**Product**
A crane-mounted felling head for energy wood, sold to builders of forest machines and cranes, who hang it on their own booms.

**Why**
Thinning young stands pays only if one machine can fell small stems, gather several and lay them down together.

**What it must do**
- 240 size class: routine stems of 30 to 200 mm, occasional softwood up to 250 mm.
- Keep the stems already cut while it takes the next one.
- Hold 300 kg upright, with a shock factor of two, and turn it through 90° to lay it down.
- Open to at least 950 mm, to pick up loose wood.
- Grip and cut within 4 s at the lowest oil flow.
- Keep its hold if a hose bursts or the engine stops.

**Limits**
- Height at most 1.2 m, from the underside to the top of the crane joint.
- Mass at most 500 kg, complete.

**Interfaces**
- Crane link: 35 mm pin, 75 mm between the ears.
- Standard rotator, endless turning, six M16 on a 173 mm circle, so that buyers can fit their own.
- Six oil lines, G3/8 to ISO 1179: one pair to turn, one pair to lay down, one pair for all other work. 200 to 250 bar, 60 to 120 l/min.
- No electric supply at the boom tip.

**Environment and service**
- Cuts close to the ground among stones, mud, snow and branches.
- Cutting parts are changed in the forest with hand tools; daily care is a grease gun.

**Business**
- 120 heads a year.
- Middle price: buyers compare prices, but a breakdown in the forest costs them more.
- We are a general heavy-fabrication firm with cutting, forming, machining, welding and painting in house. Foundries, forges, heat treaters and hydraulics suppliers are within reach.

The designer's answer:

**What the stem asks of the head**

Three jobs set the size: shearing 250 mm softwood, carrying 300 kg upright and keeping a bundle while the next stem is cut. With a shock factor of two, the payload is 300 × 9.81 × 2 = 5.9 kN, so I take 6 kN. One pair of oil lines must grip, cut and gather, without electricity.

A saw needs little force, but its chain would run among stones and need daily care, so I shear. A single blade needs a fixed anvil in front of the frame. At about 124 kN, with the middle of a 250 mm stem 125 mm ahead of the frame, that anvil carries 15.5 kNm as a cantilever and stands in the way of the next tree. Two blades that meet need no anvil, and their forces close inside the frame.

I stack the jobs to stay under 1.2 m. The shear lies between two decks at 12 and 246 mm, the grapple above it up to 520 mm, and the gathering arms between 655 and 785 mm. The tilt hinge stands behind the grapple, at 314 mm.

**Two blades and crossed cylinders**

The blades pivot 360 mm apart and swing 86°. Each has a 334 mm main edge. When shut, each edge still passes the middle by 4 mm at the far side of a 250 mm stem. The left blade runs under the right one with a 1 mm gap, and both heels enter a slot in the abutment.

Each blade gets an 80 mm cylinder: 5,027 mm² × 25 MPa = 126 kN. Its lever is 79 mm open, 145 mm at best and 122 mm shut. The last figure gives 15.3 kNm, or 124 kN at the middle of a 250 mm stem, 123 mm from the pivot line.

A cylinder on the blade's own side would have 350 mm between its pins, but barrel and rod neck alone take 385 mm. So each cylinder reaches across to the far carrier, which gives 526 mm. The two cross at heights of 83 and 175 mm; with 90 mm barrels, 2 mm is left between them.

The stem and the cylinder push a carrier the same way, so its pivot takes about 245 kN. Two greased steel bushes of 45 × 60 mm see 45 MPa on average. On the right carrier both forces act high, and the upper bush sees nearly 70 MPa. These bushes bear 150 MPa in motion. A 20 mm tie from the abutment to each blade boss keeps the boss upright.

**One cylinder for two arms**

Two 50 mm grapple cylinders would match one of 70 mm, but the oil would go to the easier arm first and push the stem aside. I use one. It stands on the right arm's pivot pin and pushes the left arm's tail, and a 561 mm link from that tail pulls the right arm shut. The left arm turns 93°, the right one about 126°. The shortest lever is 85 mm, shut: 77 kN at 200 bar gives 6.6 kNm for both arms. A rib inside the left arm forms a V with the right arm's strips and presses small stems back to the middle.

**Gathering with fingers that fold**

Two boxes swing above the grapple, each with a curved finger. The fingers must get out from behind the bundle, round the new stem and back. Driven joints would need two more cylinders and their lines, so I hinge the fingers and let springs straighten them. They fold 94° round a 200 mm stem. Round a 250 mm stem they stay folded, so such a stem is handled alone.

With the boxes shut at 200 bar, each 40 mm cylinder pushes 25 kN on a 36 mm lever. That is 0.9 kNm, or 3.8 kN at a fingertip 235 mm out.

**Laying down, and three jobs on two lines**

Two tilt cylinders of 45 mm would match one of 63 mm, but they would take the room along the hanger's legs that the gathering cylinders need. One in the middle gives 62 kN × 67 mm = 4.2 kNm upright at 200 bar, where its lever is shortest. The payload, 493 mm ahead of the hinge, asks for 1.45 kNm, or 2.9 kNm with shock. At 90° it hangs almost under the hinge.

Line A closes the grapple. Above 140 bar a sequence valve also feeds the blades and opens the gathering arms. Line B closes those arms first; above 180 bar its own sequence valve opens grapple and blades, so the arms press on the bundle with that much before the grapple lets go. Check valves on the grapple and gathering cylinders and a load-holding valve on the tilt cylinder keep the hold. A hand valve parks the gathering arms open for thick stems, for loading and for setting a stem down upright.

**Plate, pins and hoses**

At 120 heads a year, castings would need patterns for many large shapes. Laser-cut plates with tabs and slots locate themselves in the jig. I estimate about 500 MPa in the middle deck's waist at 250 bar, still to be tested; its fatigue life, welds included, must be worked out before release. In S355 that deck would need 17 mm just to reach yield, against 12 mm in 450 HB plate. So the two lower decks, the side plates, the legs and most carrier plates are of 450 HB plate, and less stressed pieces are of S355. The hard plate softens beside its welds, so their heat must be controlled.

Pivot bosses are turned, welded in and then finished in line. Pins are 42CrMo4, hardened and ground, each welded to a flag that one screw holds. Ten nipples serve the tilt hinge, blades, arms and link; the gathering arms run on bronze bushes with graphite.

Cylinders, rotator, valves and fittings are bought. The rotator is rated at 6 t; the whole head and load with shock come to about 14 kN. The hoses loop down behind the hanger into a cover over the valve block, and the loop unrolls as the frame tilts.

**Assembly and blade changes**

The shear cylinders go between the decks first, then the carriers, the grapple and the valve block. The hanger is built up separately with rotator, tilt cylinder and gathering arms, and lowered between the frame's side plates and cheeks. Hoses and cover follow. The blades go in last, on seven M16 screws each, so they also come out first in the forest.

**Check against the brief**

- Stems of 30 to 200 mm: the shut grapple leaves a 25 mm pocket; grip on thin stems to be tested.
- Softwood of 250 mm: the edges reach across it; whether 124 kN, or the 99 kN left at 200 bar, parts a frozen or knotty stem is to be tested.
- Keeping cut stems: met by calculation; grip to be tested. The grapple lets go at 180 bar, and a 300 kg bundle then holds the boxes part open, on a lever of about 60 mm instead of 36. With friction of 0.3 at fingers and rest, the arms hold 4 × 3.8 × 0.3 × 180/200 × 60/36 = 6.8 kN, against the 6 kN shock. At line A's 140 bar they would hold 5.3 kN, which carries 300 kg at rest, but not the shock. The setting stays 20 bar under the lowest supply, so that the grapple still opens.
- 300 kg upright: not met when the stem leans. The tilt drive has 1.3 kNm left for the frame's own weight; a leaning stem uses that up. The tilt cylinder needs a larger bore, to be worked out from the frame's weight and the worst lean, and an upper pin further back, since its barrel already runs 4 mm behind the tilt beam; it will crowd the hoses and lay stems down more slowly, which is to be tested. Whether the grapple's friction carries the 6 kN shock has still to be calculated.
- Laying down through 90°: met, it takes 170 mm of the cylinder's 171 mm stroke.
- Opening: met, 1,055 mm between the arm tips, against 950 mm.
- Grip and cut: 0.89 l for the grapple, 1.95 l for the blades and 0.21 l for the gathering arms take 3.1 s at 60 l/min, of the 4 s allowed. Met by calculation; valve delays to be timed.
- Hold after a burst hose or engine stop: valves provided, to be tested.
- Height: met, 1,086 mm of 1,200 mm.
- Mass: I estimate 435 kg complete, under 500 kg, to be confirmed on the scale.
- Crane link, rotator flange, endless turning, six ports, no electrics: met, with a 35 mm bore, 75 mm between the ears, six M16 on 173 mm and six G3/8 ports. A buyer's own rotator must also have the two tilt ports in its spigot; buyers have yet to be asked whether theirs do, so that point stays open.
- Stones and dirt: the valves are covered; edge life is to be tested.
- Blade change with hand tools: met by the layout, seven screws each.
- Daily care with a grease gun: met at the main pivots, but not yet at the larger cylinders' greased eyes. The model has no nipples there; their places are still to be agreed with the supplier.
- Price: not costed; our own work and the bought parts have to be priced and compared with rival heads.

The blade pin is the tightest piece. I work out about 675 MPa at its surface at 250 bar, so it depends on its hardened skin. The model doesn't specify that skin yet: its depth and the pin's life under repeated cuts must be settled before release.

The model that follows still has the smaller tilt cylinder. It could let a stem fall, so I hold back the head's release at least until that cylinder is changed.

design.py (build123d, millimetres) builds the pieces and their assembly, and ends with product, the parts list, where each made piece names the folder of its shop programs. Its other words: bodies: what moves as one, the first standing still; joins: how the copies of a body hold; joints: a tree, each at 0 in the pose drawn; stops: copies that meet at the end of a range; loops: pins that close a linkage; springs: their two ends; cables: drawn only; order: each copy with the way it comes from, and how far; show: about six seconds of the product at work; stands: false if it is held, hung or bolted down; mounted: what a wall, door or bench holds; yearly: how many are made in a year; spec: the ratings, loads, sizes and flows of such a product; drives: what moves each axis; tools: tool points with their payload. Part 1 of 4:

FILE: design.py
"""Hydraulic energy wood head of the 240 class: rotator, tilt hanger with accumulator, grapple and twin shear. The tree stands at -y."""
import math

from build123d import *


def polar(centre, radius, angle):
    return centre[0] + radius * math.cos(math.radians(angle)), centre[1] + radius * math.sin(math.radians(angle))


def heading(a, b):
    return math.degrees(math.atan2(b[1] - a[1], b[0] - a[0]))


def left(point):
    return (-point[0], *point[1:])


SIDES = (-1, 1)
SEAM = 0.4  # play of a boss, post or tab in the plate hole that locates it for welding
TAB, SHORT_TAB = 50, 30  # tabs go through the plate that they stand on, and are welded shut and dressed flush
PIN_PLAY = 0.06  # every pin is ground this much under its bore
BUSH_PRESS = 0.07  # every bush is sold this much over its H7 seat and over its bore, which closes to size as it is pressed in

# Frame: heights of the three decks
DECK_T, TOP_DECK_T = 12, 10
MID_DECK_Z, TOP_DECK_Z = 246, 520
MID_TOP, TOP_TOP = MID_DECK_Z + DECK_T, TOP_DECK_Z + TOP_DECK_T
SHEAR_MID_Z = (DECK_T + MID_DECK_Z) / 2
DECK_FRONT, DECK_WAIST_R = -82, 60  # the waist lies between a blade's pivot and an arm's
TONGUE_Y, TONGUE_LENGTH, TONGUE_ANGLE, TONGUE_R = 150, 95, 15, 25  # stiffening lip of the top deck
SIDE_X, SIDE_T = 170, 12
WELL_X, WELL_Y, WELL_R = SIDE_X - 13, 15, 55  # the middle deck's opening, through which the tail pins go in
CHEEK_X, CHEEK_T = 236, 15
REAR_FOOT_Y, CHEEK_FOOT_Y = 272, 284  # side plates and cheeks stand behind the shear cylinders
POST_W, POST_T, POST_Y = 110, 12, -54
SIDE_POST_Y, TOP_SHOULDER_Y = (-28, 30), 112
ABUTMENT_W, ABUTMENT_T, ABUTMENT_Y, BLADE_SLOT = 124, 25, -55, (123, 165)
RIB_X, RIB_T, RIB_DEPTH = 22, 15, 54  # two ribs behind the abutment bridge the blades' slot
RIB_Y = ABUTMENT_Y + POST_T + RIB_DEPTH / 2
SIDE_TABS_Y, SIDE_MID_TAB_Y, CHEEK_TAB_Y, WEB_TAB_X = (320, 410), 135, 360, -245
CHIP_SLOT, CHIP_SLOT_Y, CHIP_SLOT_PITCH, CHIP_SLOTS = (170, 16), 120, 40, 7  # chips fall through, stubs don't; the deck is closed under the hoses

# Pin flags: radius over the pin, radius over the screw, reach, thickness, spigot, screw
BLADE_FLAG, LARGE_FLAG = (34, 24, 56, 10, 36, 16), (32, 19, 52, 8, 25, 10)
MIDDLE_FLAG, SMALL_FLAG = (24, 14, 45, 8, 25, 10), (22, 13, 45, 8, 16, 8)
WELD_BEVEL = 4  # on each pin's spigot: the groove for the weld to its flag
CLEARANCE = {8: 9, 10: 11, 12: 13.5, 16: 17.5}
STUD_D = 10  # thread of the buffers and of the fingers' spring screws
WASHER = {8: (8.4, 16, 1.6), 10: (10.5, 20, 2), 12: (13, 24, 2.5), 16: (17, 30, 3)}  # bore, outside, thickness
WEDGE_WASHER = {10: (10.7, 16.6, 2.5), 16: (17, 25.4, 3.4)}  # only on the flags, whose S355 their teeth can bite
FLAG_WASHER = WASHER | WEDGE_WASHER
LOW_HEAD = 10  # the lower tine passes over the blade flag's screw

# Shear
BLADE_PIVOT, BLADE_PIN_D, BLADE_SWING, BLADE_FLAG_ANGLE = (180, -82), 45, 86, 35
BLADE_BOSS = (90, 22.5, 64)  # outside, height, spigot
TIE_T, TIE_ANGLES = 20, (210, 125)  # where a tie's front and rear edge meet its boss
CARRIER_HUB_D, CARRIER_HUB_Z, CARRIER_HUB_H, CARRIER_NIPPLE_Z, CARRIER_NIPPLE_ANGLE = 76, 38, 182, 116, 50
# Bushes: bore, outside, length under the flange, flange, flange thickness, depth of the grease hole. The steel ones bear 150 MPa in motion; a cut at 250 bar gives 70
BLADE_BUSH = (BLADE_PIN_D, 55, 57.5, 66, 2.5)
TAIL_R, TAIL_ANGLE, TAIL_END_R, SHEAR_PIN_D = 145, 122, 36, 35
TAIL = polar(BLADE_PIVOT, TAIL_R, TAIL_ANGLE)
TAIL_FLAG_ANGLE = TAIL_ANGLE - 90
TAIL_SCREW = polar(TAIL, MIDDLE_FLAG[2], TAIL_FLAG_ANGLE)
CARRIER_T, CARRIER_TOP_T, CARRIER_TOP_Z, CARRIER_FOOT_Z, TAIL_RING_T = 25, 12, 208, 53, 15
CARRIER_COLLAR_D, COLLAR_WALL = 96, 8
BACK_ANGLE, WEB_T, BACK_LENGTH = 8, 12, 185
BLADE_T, BLADE_Z = 12, {-1: 129, 1: 142}  # the left blade runs under the right one
RIM_T = {-1: 20, 1: 10}
BLADE_HEEL, BLADE_TIP, BLADE_ROOT = (160, -292), (494, -280), (148, -140)
BEVEL_ANGLE, BEVEL_LAND = 15, 0.6
SCREW_ARC, SCREW_ARC_R, SCREW_ARC_START, SCREW_ARC_STEP = (315, -255), 152, 46, 17
BLADE_SCREWS = [polar(SCREW_ARC, SCREW_ARC_R, SCREW_ARC_START + k * SCREW_ARC_STEP) for k in range(7)]
GROOVE_RADII, GROOVE_W, GROOVE_R, GROOVE_DEPTH, GROOVE_END, GROOVE_SWEEP = range(197, 318, 30), 20, 5, 2.5, -26, 85
BACKING_T, BACKING_LENGTH, BACKING_ANGLE = 10, 105, -45
BACK_END = polar(polar(BLADE_PIVOT, BACK_LENGTH, BACK_ANGLE), WEB_T / 2, BACK_ANGLE - 90)
ANCHOR, ANCHOR_POST, ANCHOR_FLAG_ANGLE = (374, 262), (338, 128), -110  # the right anchor mirrors the left one
ANCHOR_D, ANCHOR_SPIGOT, ANCHOR_PLATE_T, ANCHOR_PLATE_R = 60, 50, 8, 47
ANCHOR_LONG, ANCHOR_SHORT, POST_D, POST_WALL = 53, 24, 54, 5
ANCHOR_PLATE_Z, ANCHOR_WEB_W, ANCHOR_WEB_T = SHEAR_MID_Z - ANCHOR_PLATE_T / 2, 220, 10
SHEAR_Z, GUARD_ANGLE, GUARD_T, GUARD_NOTCH = 175, 150, 12, 40

# Grapple: it opens to 1060 and shuts to a pocket of 25
ARM_PIVOT, ARM_PIN_D, ARM_SWING, ARM_FLAG_ANGLE = (272, 0), 40, 93, 130
ARM_BOSS_D, ARM_BOSS_SPIGOT, ARM_TOP_BOSS_H, ARM_FOOT_BOSS_H = 68, 54, 49, 25
ARM_BUSH, TINE_BUSH, EYE_BUSH = (ARM_PIN_D, 48, 38, 56, 2, 31), (ARM_PIN_D, 48, 14, 56, 2, 7.5), (ARM_PIN_D, 48, 30, 0, 0, 15)
ARM_Z, ARM_TOP, TINE_T = 286, 468, 15
LEFT_PIVOT, ARM_HUB_D, ARM_PLATE_Z, ARM_PLATE_T = left(ARM_PIVOT), 66, 369, 20
ARM_TAIL = polar(LEFT_PIVOT, 166, 47)
ARM_TAIL_R, ARM_TAIL_Z, TAIL_SPACER_H, ARM_COLLAR_D = 30, 318, 28, 84
LEFT_STRIP = dict(start=(-322, -141), angle=186, t=10, w=90, corner=18, runs=[20, (105, 74), 12, (395, 42), 22])
GRIP_EDGE, GRIP_RIB_Z = ((-437, -337), (-395, -262, 60), (-344, -150)), 336  # a rib across the strip's hollow
RIGHT_STRIP = dict(start=(434, -129), angle=-12, t=8, w=50, corner=12, runs=[15, (318, 67), 12, (130, 32), 18])
UPPER_STRIP_Z, LOWER_STRIP_Z = 435, 262
TINE_POST, TINE_POST_WALL, TINE_BOSS = (468, -99), 8, (64, 32, 58)
TINE_EYE_R, TINE_NIPPLE_ANGLE = 48, 70  # each of the right arm's three bushes has a nipple at the back
MID_PLATE_Z, TINE_WEB_T, TINE_WEB_FROM = 402, 10, 95
LINK_PIN, LINK_PIN_D, LINK_FLAG_ANGLE = polar(ARM_PIVOT, 126, -45), 30, 65
LINK_Z, LINK_T, LINK_W, LINK_END_R, LINK_BUSH = 420, 30, 34, 28, (LINK_PIN_D, 36, 14, 44, 2)
LINK_LENGTH, LINK_NOSE_ANGLE = math.dist(ARM_TAIL, LINK_PIN), -66
GRAPPLE_Z, GUSSET_ANGLE, GUSSET_T, NIPPLE_ANGLE, NIPPLE_Z = 351, -118, 12, 160, 424
NIPPLE_GUARD = (30, 4, 20)  # outside, wall, length

# Tilt and hanger; the tilt's pins and the cross tube are given as y, z
TILT_PIVOT, TILT_SWING, TILT_FLAG_ANGLE = (288, 314), 90, 207
TILT_BASE, TILT_EYE = (285, 738), polar(TILT_PIVOT, 125, -48)
LUG_X, LUG_T, BASE_FLAG_ANGLE, EYE_FLAG_ANGLE = 19, 12, 35, -25
LUG_FOOT = 70
CROSS_TUBE, CROSS_D, CROSS_WALL, CROSS_CAP_T = (346, 144), 88.9, 8, 3  # carries the tilt cylinder's lower lugs and ties the side plates together
BEAM_Y, BEAM_T, BEAM_DEPTH, BEAM_END_DEPTH, LUG_DEPTH = 241, 12, 110, 70, 88  # carries its upper lugs from leg to leg
HOSE_HOLES, GROMMET = [(54, 710), (62, 758)], (22, 32, 36, 3)  # x, z in the beam; bore, groove, outside and lip of their grommets
LEG_X, LEG_T, LEG_BOSS = 217, 15, (80, 31, 64)
LEG_TAB_Y, BEAM_TAB_X, LUG_TAB_Y, RIB_TAB_Y, WALL_TAB_X, SHIELD_TAB_X = 210, 75, 278, 208, 95, 38
HEAD_Z, HEAD_T, SHELF_Z, SHELF_T, HEAD_REAR = 785, 10, 645, 10, 305
HEAD_TOP, SHELF_TOP = HEAD_Z + HEAD_T, SHELF_Z + SHELF_T
WINDOW_Y, WALL_Y, WALL_W, WALL_T = 166, 22, 330, 8
NOTCH_X, NOTCH_W, NOTCH_DEPTH = (-142, -60, 0, 60, 142), 26, 43
WALL_RIB, WALL_RIB_Z = (204, 29, 10), 702
REST_ANGLE, REST_R, REST_LEG, REST_T, REST_W, REST_Z, REST_APEX = 28, 100, 222, 10, 62, 790, -64
REST_GUSSET_LENGTH, REST_GUSSET_DEPTH = 215, 140
BUFFER_AT, BUFFER_H, BUFFER_GAP = (SIDE_X + SIDE_T / 2, 50), 45, 40  # the buffers are squeezed when the frame is upright
CRANE_PORTS = range(-70, 71, 28)
SHIELD_AT, SHIELD_T = (118, 85), 10
ROTATOR, FLANGE_R, FLANGE_T, FLANGE_PCD = (0, 128), 20, 24, 173
FLANGE_BOLTS = [polar(ROTATOR, FLANGE_PCD / 2, 30 + 60 * k) for k in range(6)]
NECK_D, NECK_PORT_X, NECK_PORT_Z, STATOR_D, STATOR_Z = 136, 92, 42, 232, 870
TILT_PORTS = [(-18, -30), (18, -30)]  # in the rotor's spigot

# Accumulator, drawn for the right side; the left one is the same turned over
# The fingers fold by 94 degrees round a new stem of 200 and slip past it; at full swing their tips stay 220 apart at any fold. On a stem of 250 they stay folded, clear of stop and wall
BOX_PIVOT, BOX_PIN_D, BOX_SWING, BOX_FLAG_ANGLE = (220, -68), 25, 115, 115
BOX_Z, BOX_H, BOX_T, BOX_HUB_D = 664, 86, 8, 42
BOX_MID = BOX_Z + BOX_H / 2
BOX_BUSH, FINGER_BUSH = (BOX_PIN_D, 28, 23.5, 35, 1.5), (20, 23, 25, 0, 0)
BOX_BOSS_D, BOX_BOSS_SPIGOT, BOX_TOP_BOSS_H, BOX_FOOT_BOSS_H = 46, 36, 32.5, 6.5
BOX_WALL, BOX_WALL_T, BOX_POST = ((176, -147), (322, -174)), 6, (338, -151)
BOX_EYE, BOX_EYE_FLAG_ANGLE, BOX_ANCHOR = polar(BOX_PIVOT, 66, -33), -31, (132, 215)
FINGER_PIVOT, FINGER_PIN_D, FINGER_FOLD, FINGER_FLAG_ANGLE = (130, -77), 20, 115, -25
FINGER_Z, FINGER_T, FINGER_HUB_D, FINGER_HUB_H, FINGER_TIP = 676, 25, 42, 68, (-14, -43, 7)
STOP_FROM, STOP_TO, STOP_T, STOP_TAB, FINGER_HEEL = 26, 64, 15, 20, 48  # a bar between the two hubs, measured from the finger's pin
STOP_ANGLE = heading(FINGER_PIVOT, BOX_PIVOT)
STOP_AT = polar(FINGER_PIVOT, (STOP_FROM + STOP_TO) / 2, STOP_ANGLE)
SPRING_PIN, SPRING_Z, SPRING_D, SPRING_WIRE = polar(FINGER_PIVOT, 48, -33), 716, 18, 2.5
SPRING_COILS, SPRING_FREE = 51, 156

# Rear cover and valve block
COVER_T, COVER_R, COVER_X, COVER_Y, COVER_FOOT, COVER_KNEE, COVER_ANGLE, COVER_ROOF = 3, 3, 200, 517, 160, 327, 28, 250
COVER_FRONT, COVER_SLOT, COVER_SLOT_Z, COVER_SLOT_R = 340, 65, 205, 30
COVER_HALF, COVER_BEND = COVER_X - COVER_T - COVER_R, COVER_KNEE - COVER_R * math.tan(math.radians(COVER_ANGLE / 2))
COVER_SCREW, COVER_WALL_SCREW, COVER_ROOF_SCREWS, COVER_LUG = 10, 190, (72, 220), (24, 30, 15)  # each screw goes into a lug in a notch of the side plate
COVER_SCREW_X = SIDE_X + COVER_LUG[0] / 2
BLOCK_AT, BLOCK = (-SIDE_X, 360, 240), (95, 88, 165)
GALLERY_X, INLET_Y, SEQUENCE_Y, PORT_Z = (30, 70), 29, 59, (136, 106, 76, 42)
BLOCK_SCREWS = [(y, z) for y in (12, 76) for z in (59, 121)]
# Ports to ISO 1179: thread outside, pitch, tap drill, hose outside, length of the stud
G14, G38, G12 = (13.157, 1.337, 11.8, 13, 12), (16.662, 1.337, 15.25, 17, 12), (20.955, 1.814, 19, 22, 14)
# Line A: grapple, the rod side of each accumulator, lower shear cylinder. Line B: the accumulators' cap sides, no port, grapple, lower shear cylinder. The upper shear cylinder is fed from the foot
FRONT_PORTS = [(G38, G14, G14, G38), (G14, None, G38, G38)]
VALVE_ROW = (0, 1)  # the ports below this row lie behind the line's sequence valve
HOSE_END, ELBOW, SUPPLY_DROP, TWIN_PITCH = 50, 32, 80, 20
CARTRIDGE_THREAD, BLOCK_THREAD = (27, 2, 25, 16), (10, 1.5, 8.5, 12)
CAVITY_DEPTH, CARTRIDGE_SEAT, SEAT_DEPTH, SEAT_DRILL = 36, 19, 52, 18.7  # the cartridge's nose seals in a reamed H8 seat
SEAL_TAPERS = [(0, 29.4, 15, CARTRIDGE_THREAD[2]), (CAVITY_DEPTH + 1, 22, 20, CARTRIDGE_SEAT)]  # depth, mouth, angle, bore: the head's O-ring seat to ISO 6149, and the nose seal's lead-in
PARK_LENGTH, PARK_AXIS, PARK_BODY, PARK_BALL = 46, 20, 26, 13  # ball valve

# Cylinders: eye to eye as drawn, barrel from and to, stroke (its ends are the joint's stops), bore, outside, rod, pin and eye (bore, outside, height) at each end, flat neck of the rod eye, ports along the barrel
SHEAR_CYLINDER = dict(span=math.dist(left(ANCHOR), TAIL), barrel=(100, 400), stroke=194, bore=80, outside=90, rod=45, base=(SHEAR_PIN_D, 82, 34), eye=(SHEAR_PIN_D, 70, 34), neck=85, ports=(260, 305), port=G38)
GRAPPLE_CYLINDER = dict(span=math.dist(ARM_PIVOT, ARM_TAIL), barrel=(48, 366), stroke=232, bore=70, outside=85, rod=40, base=(ARM_PIN_D, 84, 34), eye=(LINK_PIN_D, 60, 34), neck=76, ports=(150, 195), port=G38)
TILT_CYLINDER = dict(span=math.dist(TILT_BASE, TILT_EYE), barrel=(44, 296), stroke=171, bore=63, outside=75, rod=35, base=(LINK_PIN_D, 58, 36), eye=(LINK_PIN_D, 58, 36), neck=45, ports=(120, 152), port=G14)
BOX_CYLINDER = dict(span=math.dist(BOX_ANCHOR, BOX_EYE), barrel=(30, 205), stroke=112, bore=40, outside=50, rod=20, base=(BOX_PIN_D, 42, 88), eye=(FINGER_PIN_D, 32, 68), neck=26, ports=(60, 115), port=G14,
                    cap=16, piston=24)
PORT_PAD, CYLINDER_BASE, PISTON = {G38: 22, G14: 18}, 26, 28
OIL_PIPE = {G38: (14, 10), G14: (10, 7)}  # outside and bore of the pipe along a barrel, by its ports; it is as wide as their hoses

BELOW, ABOVE = (Align.CENTER, Align.CENTER, Align.MAX), (Align.CENTER, Align.CENTER, Align.MIN)


# ---------------------------------------------------------------- sketch tools
def band(*discs):
    """The face inside a taut band laid anticlockwise round discs (x, y, r). A negative r is a hollow, 0 a sharp corner."""
    runs = []
    for a, b in zip(discs, discs[1:] + discs[:1]):
        out = heading(a, b) - 90 + math.degrees(math.asin((a[2] - b[2]) / math.dist(a[:2], b[:2])))
        runs.append((polar(a, a[2], out), polar(b, b[2], out), out))
    edges = []
    for (start, end, out), (after, _, out_after), disc in zip(runs, runs[1:] + runs[:1], discs[1:] + discs[:1]):
        edges.append(Edge.make_line(start, end))
        if disc[2]:
            turn = (out_after - out) % 360 if disc[2] > 0 else -((out - out_after) % 360)
            edges.append(Edge.make_three_point_arc(end, polar(disc, disc[2], out + turn / 2), after))
    return Face(Wire(edges))


def hollow(a, b, radius):
    """Two discs of a band with a hollow of that radius between them."""
    ra, rb, apart = a[2] + radius + 0.2, b[2] + radius + 0.2, math.dist(a[:2], b[:2])
    return a, (*polar(a, ra, heading(a, b) - math.degrees(math.acos((ra ** 2 + apart ** 2 - rb ** 2) / (2 * ra * apart)))), -radius), b


def corners(*points):
    """Discs for band() from the corners (x, y, radius) of an anticlockwise polygon."""
    discs = []
    for a, b, c in zip(points[-1:] + points[:-1], points, points[1:] + points[:1]):
        turn = (heading(b, c) - heading(a, b) + 180) % 360 - 180
        r = math.copysign(b[2], turn) if len(b) > 2 else 0
        discs.append((*polar(b, r / math.cos(math.radians(turn / 2)), heading(a, b) + turn / 2 + 90), r))
    return discs


def rounded(*points):
    return band(*corners(*points))


def both_sides(*half):
    """A right half, listed from the front to the back, and its mirror image."""
    return (*half, *(left(p) for p in reversed(half)))


def tapped(port):
    """The tap goes a pitch and a half past the stud."""
    return round(port[-1] + 1.5 * port[1])


def holes(places, diameter):
    with Locations(*places):
        Hole(diameter / 2)


def slots(places, size_x, size_y, angle=0):
    with Locations(*places):
        Box(size_x + SEAM, size_y + SEAM, 100, rotation=(0, 0, angle), mode=Mode.SUBTRACT)


def tabs(places, length, depth, thickness):
    """Tabs on an edge of a plate that runs along x; a negative depth points toward -y."""
    with Locations(*((x, y + depth / 2) for x, y in places)):
        Box(length, abs(depth), thickness, align=ABOVE)


def pair(point):
    return [left(point), point]


def flag_screw(pin, flag, angle):
    return polar(pin, flag[2], angle)


def rolled_path(start, angle, runs, hand, offset):
    """Along a rolled strip, at an offset from its hollow face: the first point, a disc for each roll, the last point. hand: 1 curls left, -1 right."""
    point, found = start, [(*polar(start, offset, angle - 90 * hand), 0)]
    for run in runs:
        if isinstance(run, tuple):
            centre = polar(point, run[0], angle + 90 * hand)
            angle += hand * run[1]
            point = polar(centre, run[0], angle - 90 * hand)
            found.append((*centre, hand * (run[0] + offset)))
        else:
            point = polar(point, run, angle)
    return [*found, (*polar(point, offset, angle - 90 * hand), 0)]


def backwards(discs):
    return [(x, y, -r) for x, y, r in reversed(discs)]


# ---------------------------------------------------------------- families of pieces
def nipple_hole(z, outside):
    drilled((outside / 2, 0, z), (-1, 0, 0), 8, outside / 2)  # M8 x 1


def boss(outside, height, spigot, deep, bore, nipple=None):
    """A pivot boss that stands on z = 0; its spigot goes down through the plate."""
    with BuildPart() as part:
        Cylinder(outside / 2, height, align=ABOVE)
        Cylinder(spigot / 2, deep, align=BELOW)
        Hole(bore / 2)
        ends = part.edges().filter_by(GeomType.CIRCLE).group_by(Axis.Z)
        chamfer(ends[0] + ends[-1], 1)
        if nipple:
            nipple_hole(nipple, outside)
    return part.part


def hub(outside, height, bore, nipple=None):
    with BuildPart() as part:
        Cylinder(outside / 2, height, align=ABOVE)
        Hole(bore / 2)
        chamfer(part.edges().filter_by(GeomType.CIRCLE), 1)
        if nipple:
            nipple_hole(nipple, outside)
    return part.part


def tube(outside, wall, length):
    with BuildPart() as part:
        Cylinder(outside / 2, length, align=ABOVE)
        Hole(outside / 2 - wall)
    return part.part


def flat(width, height, thickness, tab=0, foot=0, head=0):
    """A rectangle; foot and head are the depths of a tab in the middle of its lower and its upper edge."""
    with BuildPart() as part:
        Box(width, height, thickness, align=(Align.CENTER, Align.MIN, Align.MIN))
        for y, depth in ((0, -foot), (height, head)):
            if depth:
                tabs([(0, y)], tab, depth, thickness)
    return part.part


def strip(t, w, runs, corner, ends=(-1, 1), **_):
    """A rolled strip: it starts along +x with its hollow face on z = 0, curls up, and is centred on y."""
    with BuildPart() as part:
        section = band(*rolled_path((0, 0), 0, runs, 1, t), *backwards(rolled_path((0, 0), 0, runs, 1, 0)))
        extrude(Plane.XZ * section, w / 2, both=True)
        across = [e for e in part.edges().filter_by(GeomType.LINE) if abs(e.length - t) < 0.01 and math.copysign(1, e.center().Y) in ends]
        tips = [Vector(p[0], 0, p[1]) for p in rolled_path((0, 0), 0, runs, 1, t / 2)]
        fillet([e for e in across if any(math.dist((e.center().X, e.center().Z), (p.X, p.Z)) < 0.1 for p in (tips[0], tips[-1]))], corner)
    return part.part


def pin(diameter, length, flag, greased=False):
    """A pin that hangs from z = 0; its spigot is welded into the flag."""
    with BuildPart() as part:
        Cylinder((diameter - PIN_PLAY) / 2, length, align=BELOW)
        chamfer(part.edges().sort_by(Axis.Z)[0], 2)
        Cylinder(flag[4] / 2, flag[3], align=ABOVE)
        chamfer(part.edges().sort_by(Axis.Z)[-1], WELD_BEVEL)
        if greased:
            drilled((0, 0, flag[3]), (0, 0, -1), 8, 10)  # M8 x 1 for the grease nipple
            drilled((0, 0, flag[3]), (0, 0, -1), 7, flag[3] + length / 2 + 4, True)
            drilled((diameter / 2, 0, -length / 2), (-1, 0, 0), 4, diameter / 2 - 1)
    return part.part


def flag(big, small, reach, thickness, spigot, screw):
    with BuildPart() as part:
        extrude(band((0, 0, big), (reach, 0, small)), thickness)
        holes([(0, 0)], spigot + SEAM)
        holes([(reach, 0)], CLEARANCE[screw])
    return part.part


# ---------------------------------------------------------------- frame
def make_bottom_deck():
    with BuildPart() as part:
        extrude(band(*both_sides((40, DECK_FRONT - 100, -100), (*BLADE_PIVOT, 54), (300, 20, -62), (*ANCHOR_POST, 43), (447, 168, -62), (*ANCHOR, 50),
                                 (301, 352, -35), (236, 425, 28), (160, 455, 25))), DECK_T)
        with BuildSketch():
            with Locations((0, CHIP_SLOT_Y)), GridLocations(CHIP_SLOT_PITCH, 0, CHIP_SLOTS, 1):
                SlotOverall(*CHIP_SLOT, rotation=90)
        extrude(amount=DECK_T, mode=Mode.SUBTRACT)
        holes(pair(BLADE_PIVOT), BLADE_BOSS[2] + SEAM)
        holes(pair(ANCHOR), ANCHOR_SPIGOT + SEAM)
        holes(pair(ANCHOR_POST), POST_D + SEAM)
        slots([place for y in SIDE_TABS_Y for place in pair((SIDE_X + SIDE_T / 2, y))], SIDE_T, TAB)
        slots(pair((CHEEK_X + CHEEK_T / 2, CHEEK_TAB_Y)), CHEEK_T, TAB)
        slots(pair((LUG_X + LUG_T / 2, CROSS_TUBE[0])), LUG_T, TAB)
        slots(pair((RIB_X + RIB_T / 2, RIB_Y)), RIB_T, SHORT_TAB)
        slots([(0, ABUTMENT_Y + POST_T / 2)], SHORT_TAB, POST_T)
        slots([(WEB_TAB_X, REAR_FOOT_Y - ANCHOR_WEB_T / 2)], TAB, ANCHOR_WEB_T)
    return part.part


def make_middle_deck():
    with BuildPart() as part:
        extrude(band(*both_sides((40, DECK_FRONT - 100, -100), *hollow((*BLADE_PIVOT, 56), (*ARM_PIVOT, 50), DECK_WAIST_R), (*ANCHOR, 50), (296, REAR_FOOT_Y + 30, -30),
                                 (CHEEK_X, REAR_FOOT_Y, 0), (CHEEK_X - 8, 236, -8), (WELL_X, 228, 0), (WELL_X - WELL_R, WELL_Y + WELL_R, -WELL_R))), DECK_T)
        holes(pair(BLADE_PIVOT), BLADE_BOSS[2] + SEAM)
        holes(pair(ARM_PIVOT), ARM_BOSS_SPIGOT + SEAM)
        holes(pair(ANCHOR), ANCHOR_SPIGOT + SEAM)
        holes(pair(flag_screw(BLADE_PIVOT, BLADE_FLAG, BLADE_FLAG_ANGLE)), BLADE_FLAG[5])
        holes(pair(flag_screw(ANCHOR, LARGE_FLAG, ANCHOR_FLAG_ANGLE)), LARGE_FLAG[5])
        slots(pair((SIDE_X + SIDE_T / 2, SIDE_MID_TAB_Y)), SIDE_T, TAB)
        slots(pair((RIB_X + RIB_T / 2, RIB_Y)), RIB_T, SHORT_TAB)
        slots([(0, POST_Y - POST_T / 2)], TAB, POST_T)
        slots([(-SIDE_X - SIDE_T / 2, sum(SIDE_POST_Y) / 2)], SIDE_T, SHORT_TAB)
    return part.part


def top_deck_outline(end):
    return band(*both_sides((30, DECK_FRONT + 100, 100), (*ARM_PIVOT, 50), (215, TOP_SHOULDER_Y - 20, 20), (SIDE_X, TOP_SHOULDER_Y, 0), (SIDE_X, end, 0)))


def make_top_deck():
    with BuildPart() as part:
        extrude(top_deck_outline(TONGUE_Y), TOP_DECK_T)
        holes(pair(ARM_PIVOT), ARM_BOSS_SPIGOT + SEAM)
        holes(pair(flag_screw(ARM_PIVOT, LARGE_FLAG, ARM_FLAG_ANGLE)), LARGE_FLAG[5])
        lip = ((TONGUE_Y - 10, TOP_DECK_T), 0, [10, (TONGUE_R, TONGUE_ANGLE), TONGUE_LENGTH], 1)
        extrude(Plane.YZ * band(*rolled_path(*lip, TOP_DECK_T), *backwards(rolled_path(*lip, 0))), SIDE_X, both=True)
    return part.part


def on_roof(along):
    """A point (y, z) on the inside of the cover's sloping roof."""
    return polar((COVER_Y, COVER_KNEE), along, 90 + COVER_ANGLE)


def make_side_plate():
    with BuildPart() as part:
        extrude(rounded((52, MID_TOP), (245, MID_TOP), (REAR_FOOT_Y, 231), (REAR_FOOT_Y, DECK_T), (465, DECK_T), (COVER_Y, COVER_FOOT - 10, 20), (COVER_Y, COVER_KNEE, 20),  # rear outline
                        (*on_roof(COVER_ROOF), 20), (300, 585, 60), (200, 572, 40), (130, 548, 14), (92, SHELF_Z - BUFFER_GAP, 10), (10, SHELF_Z - BUFFER_GAP, 8),
                        (-62, TOP_TOP), (TOP_SHOULDER_Y, TOP_TOP), (TOP_SHOULDER_Y, TOP_DECK_Z), (145, TOP_DECK_Z), (183, 502, 10), (255, 530, 10), (310, 436, 60), (306, 376, 12), (240, 356, 30), (236, 280, 14), (60, 276, 8)), SIDE_T)
        extrude(rounded((415, 50, 12), (448, 50, 12), (485, 155, 25), (485, 260, 22), (415, 260, 22)), SIDE_T, mode=Mode.SUBTRACT)
        extrude(rounded((358, 385, 18), (445, 385, 15), (380, 510, 18), (310, 535, 12), (352, 450, 18)), SIDE_T, mode=Mode.SUBTRACT)
        holes([TILT_PIVOT], ARM_PIN_D)
        holes([(BLOCK_AT[1] + y, BLOCK_AT[2] + z) for y, z in BLOCK_SCREWS], CLEARANCE[10])
        holes([CROSS_TUBE], CROSS_D + SEAM)
        tabs([(y, DECK_T) for y in SIDE_TABS_Y], TAB, -DECK_T, SIDE_T)
        tabs([(SIDE_MID_TAB_Y, MID_TOP)], TAB, -DECK_T, SIDE_T)
        for place, angle in cover_screws():
            slots([place], 2 * COVER_LUG[2] - SEAM, COVER_LUG[1], angle)
    return part.part


def cover_screws():
    """Place (y, z) on the side plate's rear edge and outward direction of each cover screw."""
    return [((COVER_Y, COVER_WALL_SCREW), 0), *((on_roof(along), COVER_ANGLE) for along in COVER_ROOF_SCREWS)]


def make_cover_lug():
    with BuildPart() as part:
        Box(*COVER_LUG, align=ABOVE)
        Hole(COVER_SCREW / 2)
    return part.part


def drilled(at, way, diameter, depth, point=False):
    with Locations(Plane(at, z_dir=way)):
        Cylinder(diameter / 2, depth, align=ABOVE, mode=Mode.SUBTRACT)
        if point:
            with Locations((0, 0, depth)):
                Cone(diameter / 2, 0, 0.3 * diameter, align=ABOVE, mode=Mode.SUBTRACT)


def make_cheek():
    with BuildPart() as part:
        extrude(rounded((200, MID_TOP), (CHEEK_FOOT_Y, MID_TOP), (CHEEK_FOOT_Y, DECK_T), (435, DECK_T), (435, 178, 40), (318, 378, 50), (232, 364, 45), (200, 318, 40)), CHEEK_T)
        extrude(rounded((317, 45, 22), (402, 45, 22), (402, 165, 22), (380, 200, 18), (317, 190, 22)), CHEEK_T, mode=Mode.SUBTRACT)
        extrude(band((302, 252, 8), (316, 236, 8)), CHEEK_T, mode=Mode.SUBTRACT)
        holes([TILT_PIVOT], ARM_PIN_D)
        holes([flag_screw(TILT_PIVOT, LARGE_FLAG, TILT_FLAG_ANGLE)], LARGE_FLAG[5])
        tabs([(CHEEK_TAB_Y, DECK_T)], TAB, -DECK_T, CHEEK_T)
    return part.part


def make_centre_post():
    return flat(POST_W, TOP_DECK_Z - MID_TOP, POST_T, TAB, DECK_T)


def make_side_post():
    return flat(SIDE_POST_Y[1] - SIDE_POST_Y[0], TOP_DECK_Z - MID_TOP, SIDE_T, SHORT_TAB, DECK_T)


def make_abutment_backing():
    return flat(ABUTMENT_W, MID_DECK_Z - DECK_T, POST_T, SHORT_TAB, DECK_T)


def make_abutment_rib():
    return flat(RIB_DEPTH, MID_DECK_Z - DECK_T, RIB_T, SHORT_TAB, DECK_T, DECK_T)


def make_upper_abutment():
    return flat(ABUTMENT_W, MID_DECK_Z - BLADE_SLOT[1], ABUTMENT_T)


def make_lower_abutment():
    return flat(ABUTMENT_W, BLADE_SLOT[0] - DECK_T, ABUTMENT_T)


def make_blade_boss():
    return boss(*BLADE_BOSS, DECK_T, BLADE_PIN_D)


def make_boss_tie():
    """It lies on a deck between the abutment and a blade boss, and keeps the boss upright in a cut."""
    end = ABUTMENT_W / 2
    with BuildPart() as part:
        extrude(rounded((end, ABUTMENT_Y + POST_T), (end, ABUTMENT_Y - ABUTMENT_T), *(polar(BLADE_PIVOT, BLADE_BOSS[0] / 2, angle) for angle in TIE_ANGLES)), TIE_T)
        holes([BLADE_PIVOT], BLADE_BOSS[0] + SEAM)
    return part.part


def make_arm_top_boss():
    return boss(ARM_BOSS_D, ARM_TOP_BOSS_H, ARM_BOSS_SPIGOT, TOP_DECK_T, ARM_PIN_D)


def make_arm_foot_boss():
    return boss(ARM_BOSS_D, ARM_FOOT_BOSS_H, ARM_BOSS_SPIGOT, DECK_T, ARM_PIN_D)


def make_long_anchor_boss():
    return boss(ANCHOR_D, ANCHOR_LONG, ANCHOR_SPIGOT, DECK_T, SHEAR_PIN_D)


def make_short_anchor_boss():
    return boss(ANCHOR_D, ANCHOR_SHORT, ANCHOR_SPIGOT, ANCHOR_PLATE_T, SHEAR_PIN_D)


def make_anchor_sleeve():
    return boss(ANCHOR_D, ANCHOR_PLATE_Z - DECK_T, ANCHOR_SPIGOT, DECK_T, 40)


def make_anchor_post():
    return tube(POST_D, POST_WALL, MID_DECK_Z)


def make_anchor_plate():
    with BuildPart() as part:
        extrude(band((*left(ANCHOR), ANCHOR_PLATE_R), (*left(ANCHOR_POST), 42)), ANCHOR_PLATE_T)
        holes([left(ANCHOR)], ANCHOR_SPIGOT + SEAM)
        holes([left(ANCHOR_POST)], POST_D + SEAM)
        slots([polar(left(ANCHOR), ANCHOR_PLATE_R, GUARD_ANGLE)], 2 * (ANCHOR_PLATE_R - GUARD_NOTCH), GUARD_T, GUARD_ANGLE)
    return part.part


def make_eye_guard():
    """A C that ties the anchor's bosses together round the cylinder eye; x runs out from the anchor pin."""
    inner, outer, notch = ANCHOR_D / 2, ANCHOR_PLATE_R + 3, ANCHOR_PLATE_Z + ANCHOR_PLATE_T
    with BuildPart() as part:
        extrude(rounded((inner, 104), (84, 118, 52), (84, 222, 60), (outer, MID_DECK_Z), (inner, MID_DECK_Z), (inner, 200), (outer, 200, 10), (outer, notch),
                        (GUARD_NOTCH, notch), (GUARD_NOTCH, ANCHOR_PLATE_Z), (inner, ANCHOR_PLATE_Z)), GUARD_T)
    return part.part


def make_anchor_web():
    with BuildPart() as part:
        with Locations((ANCHOR_D / 2 - ANCHOR[0], DECK_T)):
            Box(ANCHOR_WEB_W, ANCHOR_PLATE_Z - DECK_T - 1, ANCHOR_WEB_T, align=Align.MIN)
        tabs([(WEB_TAB_X, DECK_T)], TAB, -DECK_T, ANCHOR_WEB_T)
    return part.part


def make_right_anchor_web():
    """It hangs under the middle deck, from the anchor's sleeve to the side plate, and passes under the hanger's leg."""
    sleeve, foot = ANCHOR[0] - ANCHOR_D / 2, ANCHOR_PLATE_Z + ANCHOR_PLATE_T + 1
    with BuildPart() as part:
        extrude(rounded((SIDE_X, foot), (sleeve, foot), (sleeve, MID_DECK_Z), (CHEEK_X + 4, MID_DECK_Z), (CHEEK_X + 4, 228, 8), (SIDE_X, 228)), ANCHOR_WEB_T)
    return part.part


def make_cross_tube():
    return tube(CROSS_D, CROSS_WALL, 2 * (SIDE_X + SIDE_T))


def make_tube_cap():
    with BuildPart() as part:
        Cylinder((CROSS_D - SEAM) / 2 - CROSS_WALL, CROSS_CAP_T, align=ABOVE)
    return part.part


def make_frame_lug():
    screw, foot = flag_screw(TILT_EYE, MIDDLE_FLAG, EYE_FLAG_ANGLE), [(CROSS_TUBE[0] + side * LUG_FOOT / 2, DECK_T, 0) for side in SIDES]
    with BuildPart() as part:
        extrude(band((*CROSS_TUBE, CROSS_D / 2 + 16), *foot, (*screw, 18), (*TILT_EYE, 36)), LUG_T)
        tabs([(CROSS_TUBE[0], DECK_T)], TAB, -DECK_T, LUG_T)
        holes([CROSS_TUBE], CROSS_D + SEAM)
        holes([TILT_EYE], LINK_PIN_D)
        holes([screw], MIDDLE_FLAG[5])
    return part.part


def make_rear_cover():
    """The rear wall lies on z = 0, its outside down; y is the height on the head."""
    hinge = Axis((0, COVER_BEND, COVER_T + COVER_R), (1, 0, 0))
    roof = Plane((0, *polar((COVER_BEND, COVER_T + COVER_R), COVER_T + COVER_R, COVER_ANGLE - 90)), x_dir=(1, 0, 0), z_dir=Vector(0, 0, 1).rotate(Axis.X, COVER_ANGLE))
    with BuildPart() as part:
        extrude(rounded(*both_sides((COVER_HALF, COVER_FOOT), (COVER_HALF, COVER_BEND), (COVER_SLOT, COVER_BEND), (COVER_SLOT, COVER_SLOT_Z, COVER_SLOT_R))), COVER_T)
        holes(pair((COVER_SCREW_X, COVER_WALL_SCREW)), CLEARANCE[COVER_SCREW])
        for side in SIDES:
            knee = [(side * x, COVER_BEND, z) for x, z in ((COVER_SLOT, 0), (COVER_HALF, 0), (COVER_HALF, COVER_T), (COVER_SLOT, COVER_T))]
            revolve(Face(Wire.make_polygon(knee)), hinge, COVER_ANGLE)
            extrude(roof * rounded(*cover_tab(side)), COVER_T, dir=roof.z_dir)
            with Locations(*(roof * Pos(side * COVER_SCREW_X, along - (COVER_KNEE - COVER_BEND)) for along in COVER_ROOF_SCREWS)):
                Cylinder(CLEARANCE[COVER_SCREW] / 2, COVER_T, align=ABOVE, mode=Mode.SUBTRACT)
            root = [(side * COVER_HALF, y, z) for y, z in ((COVER_FOOT, 0), (COVER_KNEE - 10, 0), (COVER_KNEE - 10, COVER_T), (COVER_FOOT, COVER_T))]
            revolve(Face(Wire.make_polygon(root)), Axis((side * COVER_HALF, 0, COVER_T + COVER_R), (0, -side, 0)), 90)
            extrude(Plane((side * COVER_X, 0, COVER_T + COVER_R), x_dir=(0, 0, 1), z_dir=(-1, 0, 0)) * rounded(*cover_flank()), COVER_T, dir=(-side, 0, 0))
    return part.part


def cover_tab(side):
    """One half of the roof, from its bend upward; the left one is cut back for the hoses."""
    if side > 0:
        return (COVER_SLOT, 0), (COVER_HALF, 0), (COVER_HALF, COVER_ROOF, 4), (COVER_SLOT, COVER_ROOF, 20)
    return (-COVER_HALF, 0), (-COVER_SLOT, 0), (-COVER_SLOT, 100, 15), (-SIDE_X + 3, 100, 20), (-SIDE_X + 3, COVER_ROOF, 6), (-COVER_HALF, COVER_ROOF, 4)


def cover_flank():
    """A side of the cover: x is the depth from its bend, y the height."""
    depth, top = COVER_Y - COVER_R - COVER_FRONT, on_roof(COVER_ROOF)
    return (0, COVER_FOOT), (depth, COVER_FOOT, 15), (depth, top[1], 15), (COVER_Y - COVER_R - top[0] - 3, top[1], 4), (4, COVER_KNEE + 13), (4, COVER_KNEE - 10), (0, COVER_KNEE - 10)


# ---------------------------------------------------------------- shear, drawn for the right side
def carrier_tail():
    return (*TAIL_SCREW, 16), (*TAIL, TAIL_END_R)


def make_carrier_plate():
    with BuildPart() as part:
        extrude(band(*hollow((161, -166, 14), (*BLADE_PIVOT, 56), 20), *carrier_tail()), CARRIER_T)
        along_web = [(*polar(polar(BLADE_PIVOT, reach, BACK_ANGLE), behind, BACK_ANGLE + 90), 0) for reach, behind in ((0, WEB_T / 2), (140, WEB_T / 2), (140, WEB_T))]
        extrude(band(*along_web, *carrier_tail()), CARRIER_T)  # takes the cylinder's push straight to the web
        holes([BLADE_PIVOT], CARRIER_HUB_D + SEAM)
        holes([TAIL], SHEAR_PIN_D)
        holes([TAIL_SCREW], MIDDLE_FLAG[5])
    return part.part


def make_right_carrier_top():
    with BuildPart() as part:
        extrude(band((*BLADE_PIVOT, 52), (*polar(BLADE_PIVOT, 112, BACK_ANGLE), 8), *carrier_tail()), CARRIER_TOP_T)
        holes([BLADE_PIVOT], CARRIER_HUB_D + SEAM)
        holes([TAIL], SHEAR_PIN_D)
        holes([TAIL_SCREW], MIDDLE_FLAG[5])
    return part.part


def make_left_carrier_top():
    with BuildPart() as part:
        extrude(band((*BLADE_PIVOT, 52), (*polar(BLADE_PIVOT, 112, BACK_ANGLE), 8)), CARRIER_TOP_T)
        holes([BLADE_PIVOT], CARRIER_HUB_D + SEAM)
    return part.part


def make_left_carrier_foot():
    with BuildPart() as part:
        extrude(band((*BLADE_PIVOT, 56), (*TAIL, TAIL_END_R)), CARRIER_TOP_T)
        holes([BLADE_PIVOT], CARRIER_HUB_D + SEAM)
        holes([TAIL], SHEAR_PIN_D)
    return part.part


def make_carrier_collar():
    """It passes the left foot's share of the push up to the carrier plate: 75 MPa of torsion at 250 bar."""
    return tube(CARRIER_COLLAR_D, COLLAR_WALL, BLADE_Z[-1] - CARRIER_T - CARRIER_FOOT_Z - CARRIER_TOP_T)


def make_tail_ring():
    return tube(66, 15, TAIL_RING_T)


def make_carrier_hub():
    return hub(CARRIER_HUB_D, CARRIER_HUB_H, BLADE_BUSH[1], nipple=CARRIER_NIPPLE_Z)


def make_carrier_web():
    """It braces the rim and backs the blade; x runs out from the pivot."""
    inner, foot = CARRIER_HUB_D / 2, BLADE_Z[-1] - CARRIER_T
    with BuildPart() as part:
        extrude(rounded((inner, BLADE_Z[1]), (58, BLADE_Z[1]), (58, foot), (140, foot), (BACK_LENGTH, foot + 23), (BACK_LENGTH, 158), (120, CARRIER_TOP_Z), (inner, CARRIER_TOP_Z)), WEB_T)
    return part.part


def hub_notch(radius):
    """Where the web's front face meets a circle round the pivot."""
    return polar(BLADE_PIVOT, radius, BACK_ANGLE - math.degrees(math.asin(WEB_T / 2 / radius)))


def rim(thickness):
    with BuildPart() as part:
        extrude(band((*BLADE_SCREWS[-1], 22), (*SCREW_ARC, 23 - SCREW_ARC_R), (*BLADE_SCREWS[0], 22), (*polar(polar(BACK_END, BACKING_LENGTH + 4, BACKING_ANGLE), BACKING_T, BACKING_ANGLE + 90), 0),
                     (*polar(BACK_END, BACKING_T / math.cos(math.radians(BACKING_ANGLE + 90 - BACK_ANGLE)), BACK_ANGLE), 0),
                     (*hub_notch(20), 0), (*polar(BLADE_PIVOT, 20, 200), 0)), thickness)
        holes([BLADE_PIVOT], CARRIER_HUB_D + SEAM)
        holes(BLADE_SCREWS, CLEARANCE[16])
    return part.part


def make_left_rim():
    return rim(RIM_T[-1])


def make_right_rim():
    return rim(RIM_T[1])


def make_blade_backing():
    return flat(BACKING_LENGTH, BLADE_T + 6, BACKING_T)


def blade_outline():
    shoulder = polar(BACK_END, BACKING_LENGTH + 8, BACKING_ANGLE)
    return rounded(BLADE_HEEL, BLADE_TIP, (490, -205, 130), shoulder, BACK_END, hub_notch(44), (*polar(BLADE_PIVOT, 58, -58), 30), BLADE_ROOT)


def blade_edges():
    return [(BLADE_ROOT, BLADE_HEEL), (BLADE_HEEL, BLADE_TIP)]


def blade(side):
    with BuildPart() as part:
        extrude(blade_outline(), BLADE_T)
        holes(BLADE_SCREWS, 16)
        floor = BLADE_T - GROOVE_DEPTH
        for radius in GROOVE_RADII:  # the grooves follow the swing, so that the butt rides on the ribs between them
            end = Plane((*polar(BLADE_PIVOT, radius, GROOVE_END), floor), x_dir=(*polar((0, 0), 1, GROOVE_END), 0), z_dir=(*polar((0, 0), 1, GROOVE_END - 90), 0))
            revolve(end * rounded((-GROOVE_W / 2, 0, GROOVE_R), (GROOVE_W / 2, 0, GROOVE_R), (GROOVE_W / 2, 9), (-GROOVE_W / 2, 9)), Axis((*BLADE_PIVOT, 0), (0, 0, -1)), GROOVE_SWEEP, mode=Mode.SUBTRACT)
            revolve(end * rounded((0, 0), (GROOVE_W / 2, 0, GROOVE_R), (GROOVE_W / 2, 9), (0, 9)), Axis(end.origin, (0, 0, 1)), 180, mode=Mode.SUBTRACT)
        rise = 40 * math.tan(math.radians(BEVEL_ANGLE))
        for a, b in blade_edges():
            across = Plane((*a, BLADE_T / 2), x_dir=(*polar((0, 0), 1, heading(a, b) + 90), 0), z_dir=(*polar((0, 0), 1, heading(a, b)), 0))
            for up in SIDES:
                wedge = Face(Wire.make_polygon([(-10, up * (BEVEL_LAND / 2 - rise / 4)), (40, up * (BEVEL_LAND / 2 + rise)), (-10, up * 20)]))
                extrude(across * wedge, 400, both=True, mode=Mode.SUBTRACT)
        if side < 0:
            mirror(about=Plane.YZ, mode=Mode.REPLACE)
    return part.part


def make_left_blade():
    return blade(-1)


def make_right_blade():
    return blade(1)


# ---------------------------------------------------------------- grapple
def strip_back(sizes, hand):
    return rolled_path(sizes["start"], sizes["angle"], sizes["runs"], hand, sizes["t"])


def make_left_arm_plate():
    back = strip_back(LEFT_STRIP, 1)
    with BuildPart() as part:
        extrude(band((*ARM_TAIL, ARM_TAIL_R), (*polar(LEFT_PIVOT, 14, 130), 50), (-300, -262, 212), (-320, -325, 209), (*polar(back[-1], 12, 212), 0), *backwards(back),
                     (-265, -96, -45), (*LEFT_PIVOT, 50), (-198, 22, -22)), ARM_PLATE_T)
        holes([LEFT_PIVOT], ARM_HUB_D + SEAM)
        holes([ARM_TAIL], LINK_PIN_D)
    return part.part


def make_left_arm_strip():
    return strip(**LEFT_STRIP)


def make_grip_rib():
    """With the right arm's strips it makes a V, which presses every stem from 30 up against the middle of the decks."""
    with BuildPart() as part:
        extrude(band(*rolled_path(LEFT_STRIP["start"], LEFT_STRIP["angle"], LEFT_STRIP["runs"], 1, 0)), TINE_T)
        (near_x, near_y), *_, (far_x, far_y) = GRIP_EDGE
        extrude(rounded(*GRIP_EDGE, (far_x, far_y + 20), (near_x - 20, far_y + 20), (near_x - 20, near_y)), TINE_T, mode=Mode.INTERSECT)
    return part.part


def make_left_arm_hub():
    return hub(ARM_HUB_D, ARM_TOP - ARM_Z, ARM_BUSH[1], nipple=NIPPLE_Z - ARM_Z)


def make_left_arm_tail():
    way = heading(LEFT_PIVOT, ARM_TAIL)
    waist = (*polar(polar(LEFT_PIVOT, 90, way), 146, way - 90), -120)  # clears the piston rod when the grapple is shut
    with BuildPart() as part:
        extrude(band((*LEFT_PIVOT, 48), waist, (*ARM_TAIL, ARM_TAIL_R)), TINE_T)
        holes([LEFT_PIVOT], ARM_HUB_D + SEAM)
        holes([ARM_TAIL], LINK_PIN_D)
        holes([flag_screw(ARM_TAIL, MIDDLE_FLAG, heading(ARM_TAIL, LEFT_PIVOT))], MIDDLE_FLAG[5])
    return part.part


def make_arm_collar():
    """It passes the lower tail's share of the push up to the arm plate, so that the hub isn't twisted."""
    return tube(ARM_COLLAR_D, COLLAR_WALL, ARM_PLATE_Z - ARM_TAIL_Z - TINE_T)


def make_link_spacer():
    return hub(50, TAIL_SPACER_H, LINK_PIN_D)

def make_left_arm_gusset():
    with BuildPart() as part:
        extrude(rounded((ARM_HUB_D / 2, 0), (122, 0), (122, 6), (46, ARM_TOP - TINE_T - ARM_PLATE_Z - ARM_PLATE_T), (ARM_HUB_D / 2, ARM_TOP - TINE_T - ARM_PLATE_Z - ARM_PLATE_T)), GUSSET_T)
    return part.part


def make_nipple_guard():
    return tube(*NIPPLE_GUARD)


def tine_outline():
    back = strip_back(RIGHT_STRIP, -1)
    return band((*ARM_PIVOT, TINE_EYE_R), (410, 10, 150), (*polar(back[0], 20, RIGHT_STRIP["angle"] - 90), 0), *back, (*polar(back[-1], 8, -20), 0), (600, -400, 128), (365, -410, 362))


TINE_NOSE, TINE_BOSS_NIPPLE = (*polar(ARM_PIVOT, TINE_EYE_R, TINE_NIPPLE_ANGLE), TINE_BUSH[5]), ARM_BUSH[5] - TINE_T


def make_upper_tine():
    with BuildPart() as part:
        extrude(tine_outline(), TINE_T)
        holes([ARM_PIVOT], TINE_BUSH[1])
        holes([LINK_PIN], LINK_PIN_D)
        holes([flag_screw(LINK_PIN, MIDDLE_FLAG, LINK_FLAG_ANGLE)], MIDDLE_FLAG[5])
        for diameter, depth in ((8, 10), (7, TINE_EYE_R)):  # M8 x 1 for the grease nipple
            drilled(TINE_NOSE, way_of(TINE_NIPPLE_ANGLE + 180), diameter, depth)
    return part.part


def make_lower_tine():
    with BuildPart() as part:
        extrude(tine_outline(), TINE_T)
        holes([ARM_PIVOT], TINE_BOSS[2] + SEAM)
    return part.part


def make_tine_strip():
    return strip(**RIGHT_STRIP)


def make_tine_boss():
    """One above and one below the cylinder's eye: the arm carries the pin where the cylinder pushes on it."""
    return boss(*TINE_BOSS, TINE_T, ARM_BUSH[1], TINE_BOSS_NIPPLE)


def make_tine_post():
    return tube(POST_D, TINE_POST_WALL, ARM_TOP - ARM_Z - 2 * TINE_T)


def make_tine_middle_plate():
    with BuildPart() as part:
        extrude(band((*ARM_PIVOT, 44), (390, -22, 112), (*TINE_POST, 34)), TINE_T)
        holes([ARM_PIVOT], TINE_BOSS[2] + SEAM)
        holes([LINK_PIN], LINK_PIN_D)
        holes([TINE_POST], POST_D + SEAM)
    return part.part


def make_tine_web():
    end, height = math.dist(ARM_PIVOT, TINE_POST) - POST_D / 2, MID_PLATE_Z - ARM_Z - TINE_T
    with BuildPart() as part:
        extrude(rounded((TINE_WEB_FROM - 22, 0), (end, 0), (end, height), (TINE_WEB_FROM, height), (TINE_WEB_FROM, 12, 18), (TINE_WEB_FROM - 22, 5)), TINE_WEB_T)
    return part.part


LINK_NOSE = polar((LINK_LENGTH, 0), LINK_END_R + 2, LINK_NOSE_ANGLE)


def make_timing_link():
    with BuildPart() as part:
        extrude(band((0, 0, LINK_END_R), (62, -LINK_W / 2 - 100, -100), (LINK_LENGTH - 95, -LINK_W / 2 - 100, -100),
                     (*polar(LINK_NOSE, 17, LINK_NOSE_ANGLE - 90), 0), (*polar(LINK_NOSE, 17, LINK_NOSE_ANGLE + 90), 0),
                     (LINK_LENGTH, 0, LINK_END_R), (LINK_LENGTH - 62, LINK_W / 2 + 100, -100), (62, LINK_W / 2 + 100, -100)), LINK_T)
        holes([(0, 0), (LINK_LENGTH, 0)], LINK_BUSH[1])
        drilled((*LINK_NOSE, LINK_T / 2), way_of(LINK_NOSE_ANGLE + 180), 8, LINK_END_R)  # M8 x 1 for the grease nipple
        drilled((-LINK_END_R, 0, LINK_T / 2), (1, 0, 0), 8, LINK_END_R)  # the other eye's nipple
    return part.part


# ---------------------------------------------------------------- hanger
REST_STRIP = dict(t=REST_T, w=REST_W, corner=20, ends=(1,), runs=[REST_LEG, (REST_R, 2 * REST_ANGLE), REST_LEG])
REST_START = polar((0, REST_APEX), REST_LEG + REST_R * math.tan(math.radians(REST_ANGLE)), -REST_ANGLE)

REST_BACK = rolled_path(REST_START, 180 - REST_ANGLE, REST_STRIP["runs"], 1, REST_T)
HORN = polar(REST_BACK[0], 2, 180 - REST_ANGLE)


def make_top_plate():
    half = [(*HORN, 0), (218, -130, -10), (*BOX_PIVOT, 50), (236, HEAD_REAR - 10, 10)]
    with BuildPart() as part:
        extrude(band(*backwards(REST_BACK[1:2]), *both_sides(*half)), HEAD_T)
        holes(pair(BOX_PIVOT) + pair(BOX_ANCHOR), BOX_BOSS_SPIGOT + SEAM)
        holes(pair(flag_screw(BOX_PIVOT, SMALL_FLAG, BOX_FLAG_ANGLE)), 8)
        holes([ROTATOR], 100 + SEAM)  # centres the rotator's spigot
        holes(FLANGE_BOLTS, CLEARANCE[16])
        slots(pair((LEG_X + LEG_T / 2, LEG_TAB_Y)), LEG_T, TAB)
        slots(pair((BEAM_TAB_X, BEAM_Y + BEAM_T / 2)), TAB, BEAM_T)
        slots([place for y in (LUG_TAB_Y, RIB_TAB_Y) for place in pair((LUG_X + LUG_T / 2, y))], LUG_T, SHORT_TAB)
        slots([(SHIELD_AT[0] + SHIELD_TAB_X, SHIELD_AT[1] - SHIELD_T / 2)], SHORT_TAB, SHIELD_T)
    return part.part


def make_stem_rest():
    return strip(**REST_STRIP)


def make_rest_gusset():
    """It lies on the top plate and backs one wing of the stem rest."""
    with BuildPart() as part:
        extrude(rounded(HORN, (*polar(HORN, REST_GUSSET_DEPTH, 90 + REST_ANGLE), 5), polar(HORN, REST_GUSSET_LENGTH, 180 - REST_ANGLE)), HEAD_T)
    return part.part


def make_hose_shield():
    with BuildPart() as part:
        extrude(rounded((0, 0), (76, 0), (76, 20, 6), (40, 40, 12), (0, 36, 8)), SHIELD_T)
        tabs([(SHIELD_TAB_X, 0)], SHORT_TAB, -HEAD_T, SHIELD_T)
    return part.part


def make_leg():
    with BuildPart() as part:
        upper = corners((372, 340), (341, 568, 100), (322, 633, 100), (HEAD_REAR, HEAD_Z), (114, HEAD_Z), (114, 770), (WINDOW_Y, 751, 12), (WINDOW_Y, SHELF_Z), (26, SHELF_Z),
                        (26, 595, 10), (130, 595, 12), (232, 534, 25), (256, 412, 50), (213, 340))
        extrude(band(*upper[1:-1], (*TILT_PIVOT, 75)), LEG_T)
        holes([TILT_PIVOT], LEG_BOSS[2] + SEAM)
        holes([(245, 615)], 50)
        holes([(52, 620)], 18)
        tabs([(LEG_TAB_Y, HEAD_Z)], TAB, HEAD_T, LEG_T)
    return part.part


def make_leg_boss():
    return boss(*LEG_BOSS, LEG_T, ARM_BUSH[1])


def make_leg_tab():
    return flat(28, 62, 8)


def make_shelf():
    with BuildPart() as part:
        extrude(band((0, -152, -100), *both_sides((*BOX_PIVOT, 42), (LEG_X + LEG_T + 40, 20, -40), (LEG_X + LEG_T, WINDOW_Y, 0), (LEG_X, WINDOW_Y, 0), (LEG_X - 20, 232, 20), (110, 232, 20), (65, 76, -40))), SHELF_T)
        holes(pair(BOX_PIVOT) + pair(BOX_ANCHOR), BOX_BOSS_SPIGOT + SEAM)
        holes(pair(flag_screw(BOX_ANCHOR, SMALL_FLAG, -90)), 8)
        holes(pair(BUFFER_AT), STUD_D)
        holes([FLANGE_BOLTS[4]], 36)  # a socket passes here to the rotator's front bolt
        slots(pair((WALL_TAB_X, WALL_Y - WALL_T / 2)), TAB, WALL_T)
    return part.part


def make_hanger_wall():
    with BuildPart() as part:
        Box(WALL_W, HEAD_Z - SHELF_TOP, WALL_T, align=(Align.CENTER, Align.MIN, Align.MIN))
        with BuildSketch():
            with Locations(*((x, HEAD_Z - SHELF_TOP) for x in NOTCH_X)):
                SlotOverall(2 * NOTCH_DEPTH, NOTCH_W, rotation=90)
        extrude(amount=WALL_T, mode=Mode.SUBTRACT)
        tabs(pair((WALL_TAB_X, 0)), TAB, -SHELF_T, WALL_T)
        slots([(0, WALL_RIB_Z + WALL_RIB[2] / 2 - SHELF_TOP)], TAB, WALL_RIB[2])
    return part.part


def make_wall_rib():
    """It stiffens the wall at a height between the two fingers."""
    return flat(*WALL_RIB, TAB, WALL_T)


def make_tilt_beam():
    with BuildPart() as part:
        extrude(rounded((-LEG_X, HEAD_Z - BEAM_END_DEPTH), (-100, HEAD_Z - BEAM_DEPTH, 80), (100, HEAD_Z - BEAM_DEPTH, 80), (LEG_X, HEAD_Z - BEAM_END_DEPTH), (LEG_X, HEAD_Z), (-LEG_X, HEAD_Z)), BEAM_T)
        holes([place for hole in HOSE_HOLES for place in pair(hole)], GROMMET[1])
        tabs(pair((BEAM_TAB_X, HEAD_Z)), TAB, HEAD_T, BEAM_T)
    return part.part
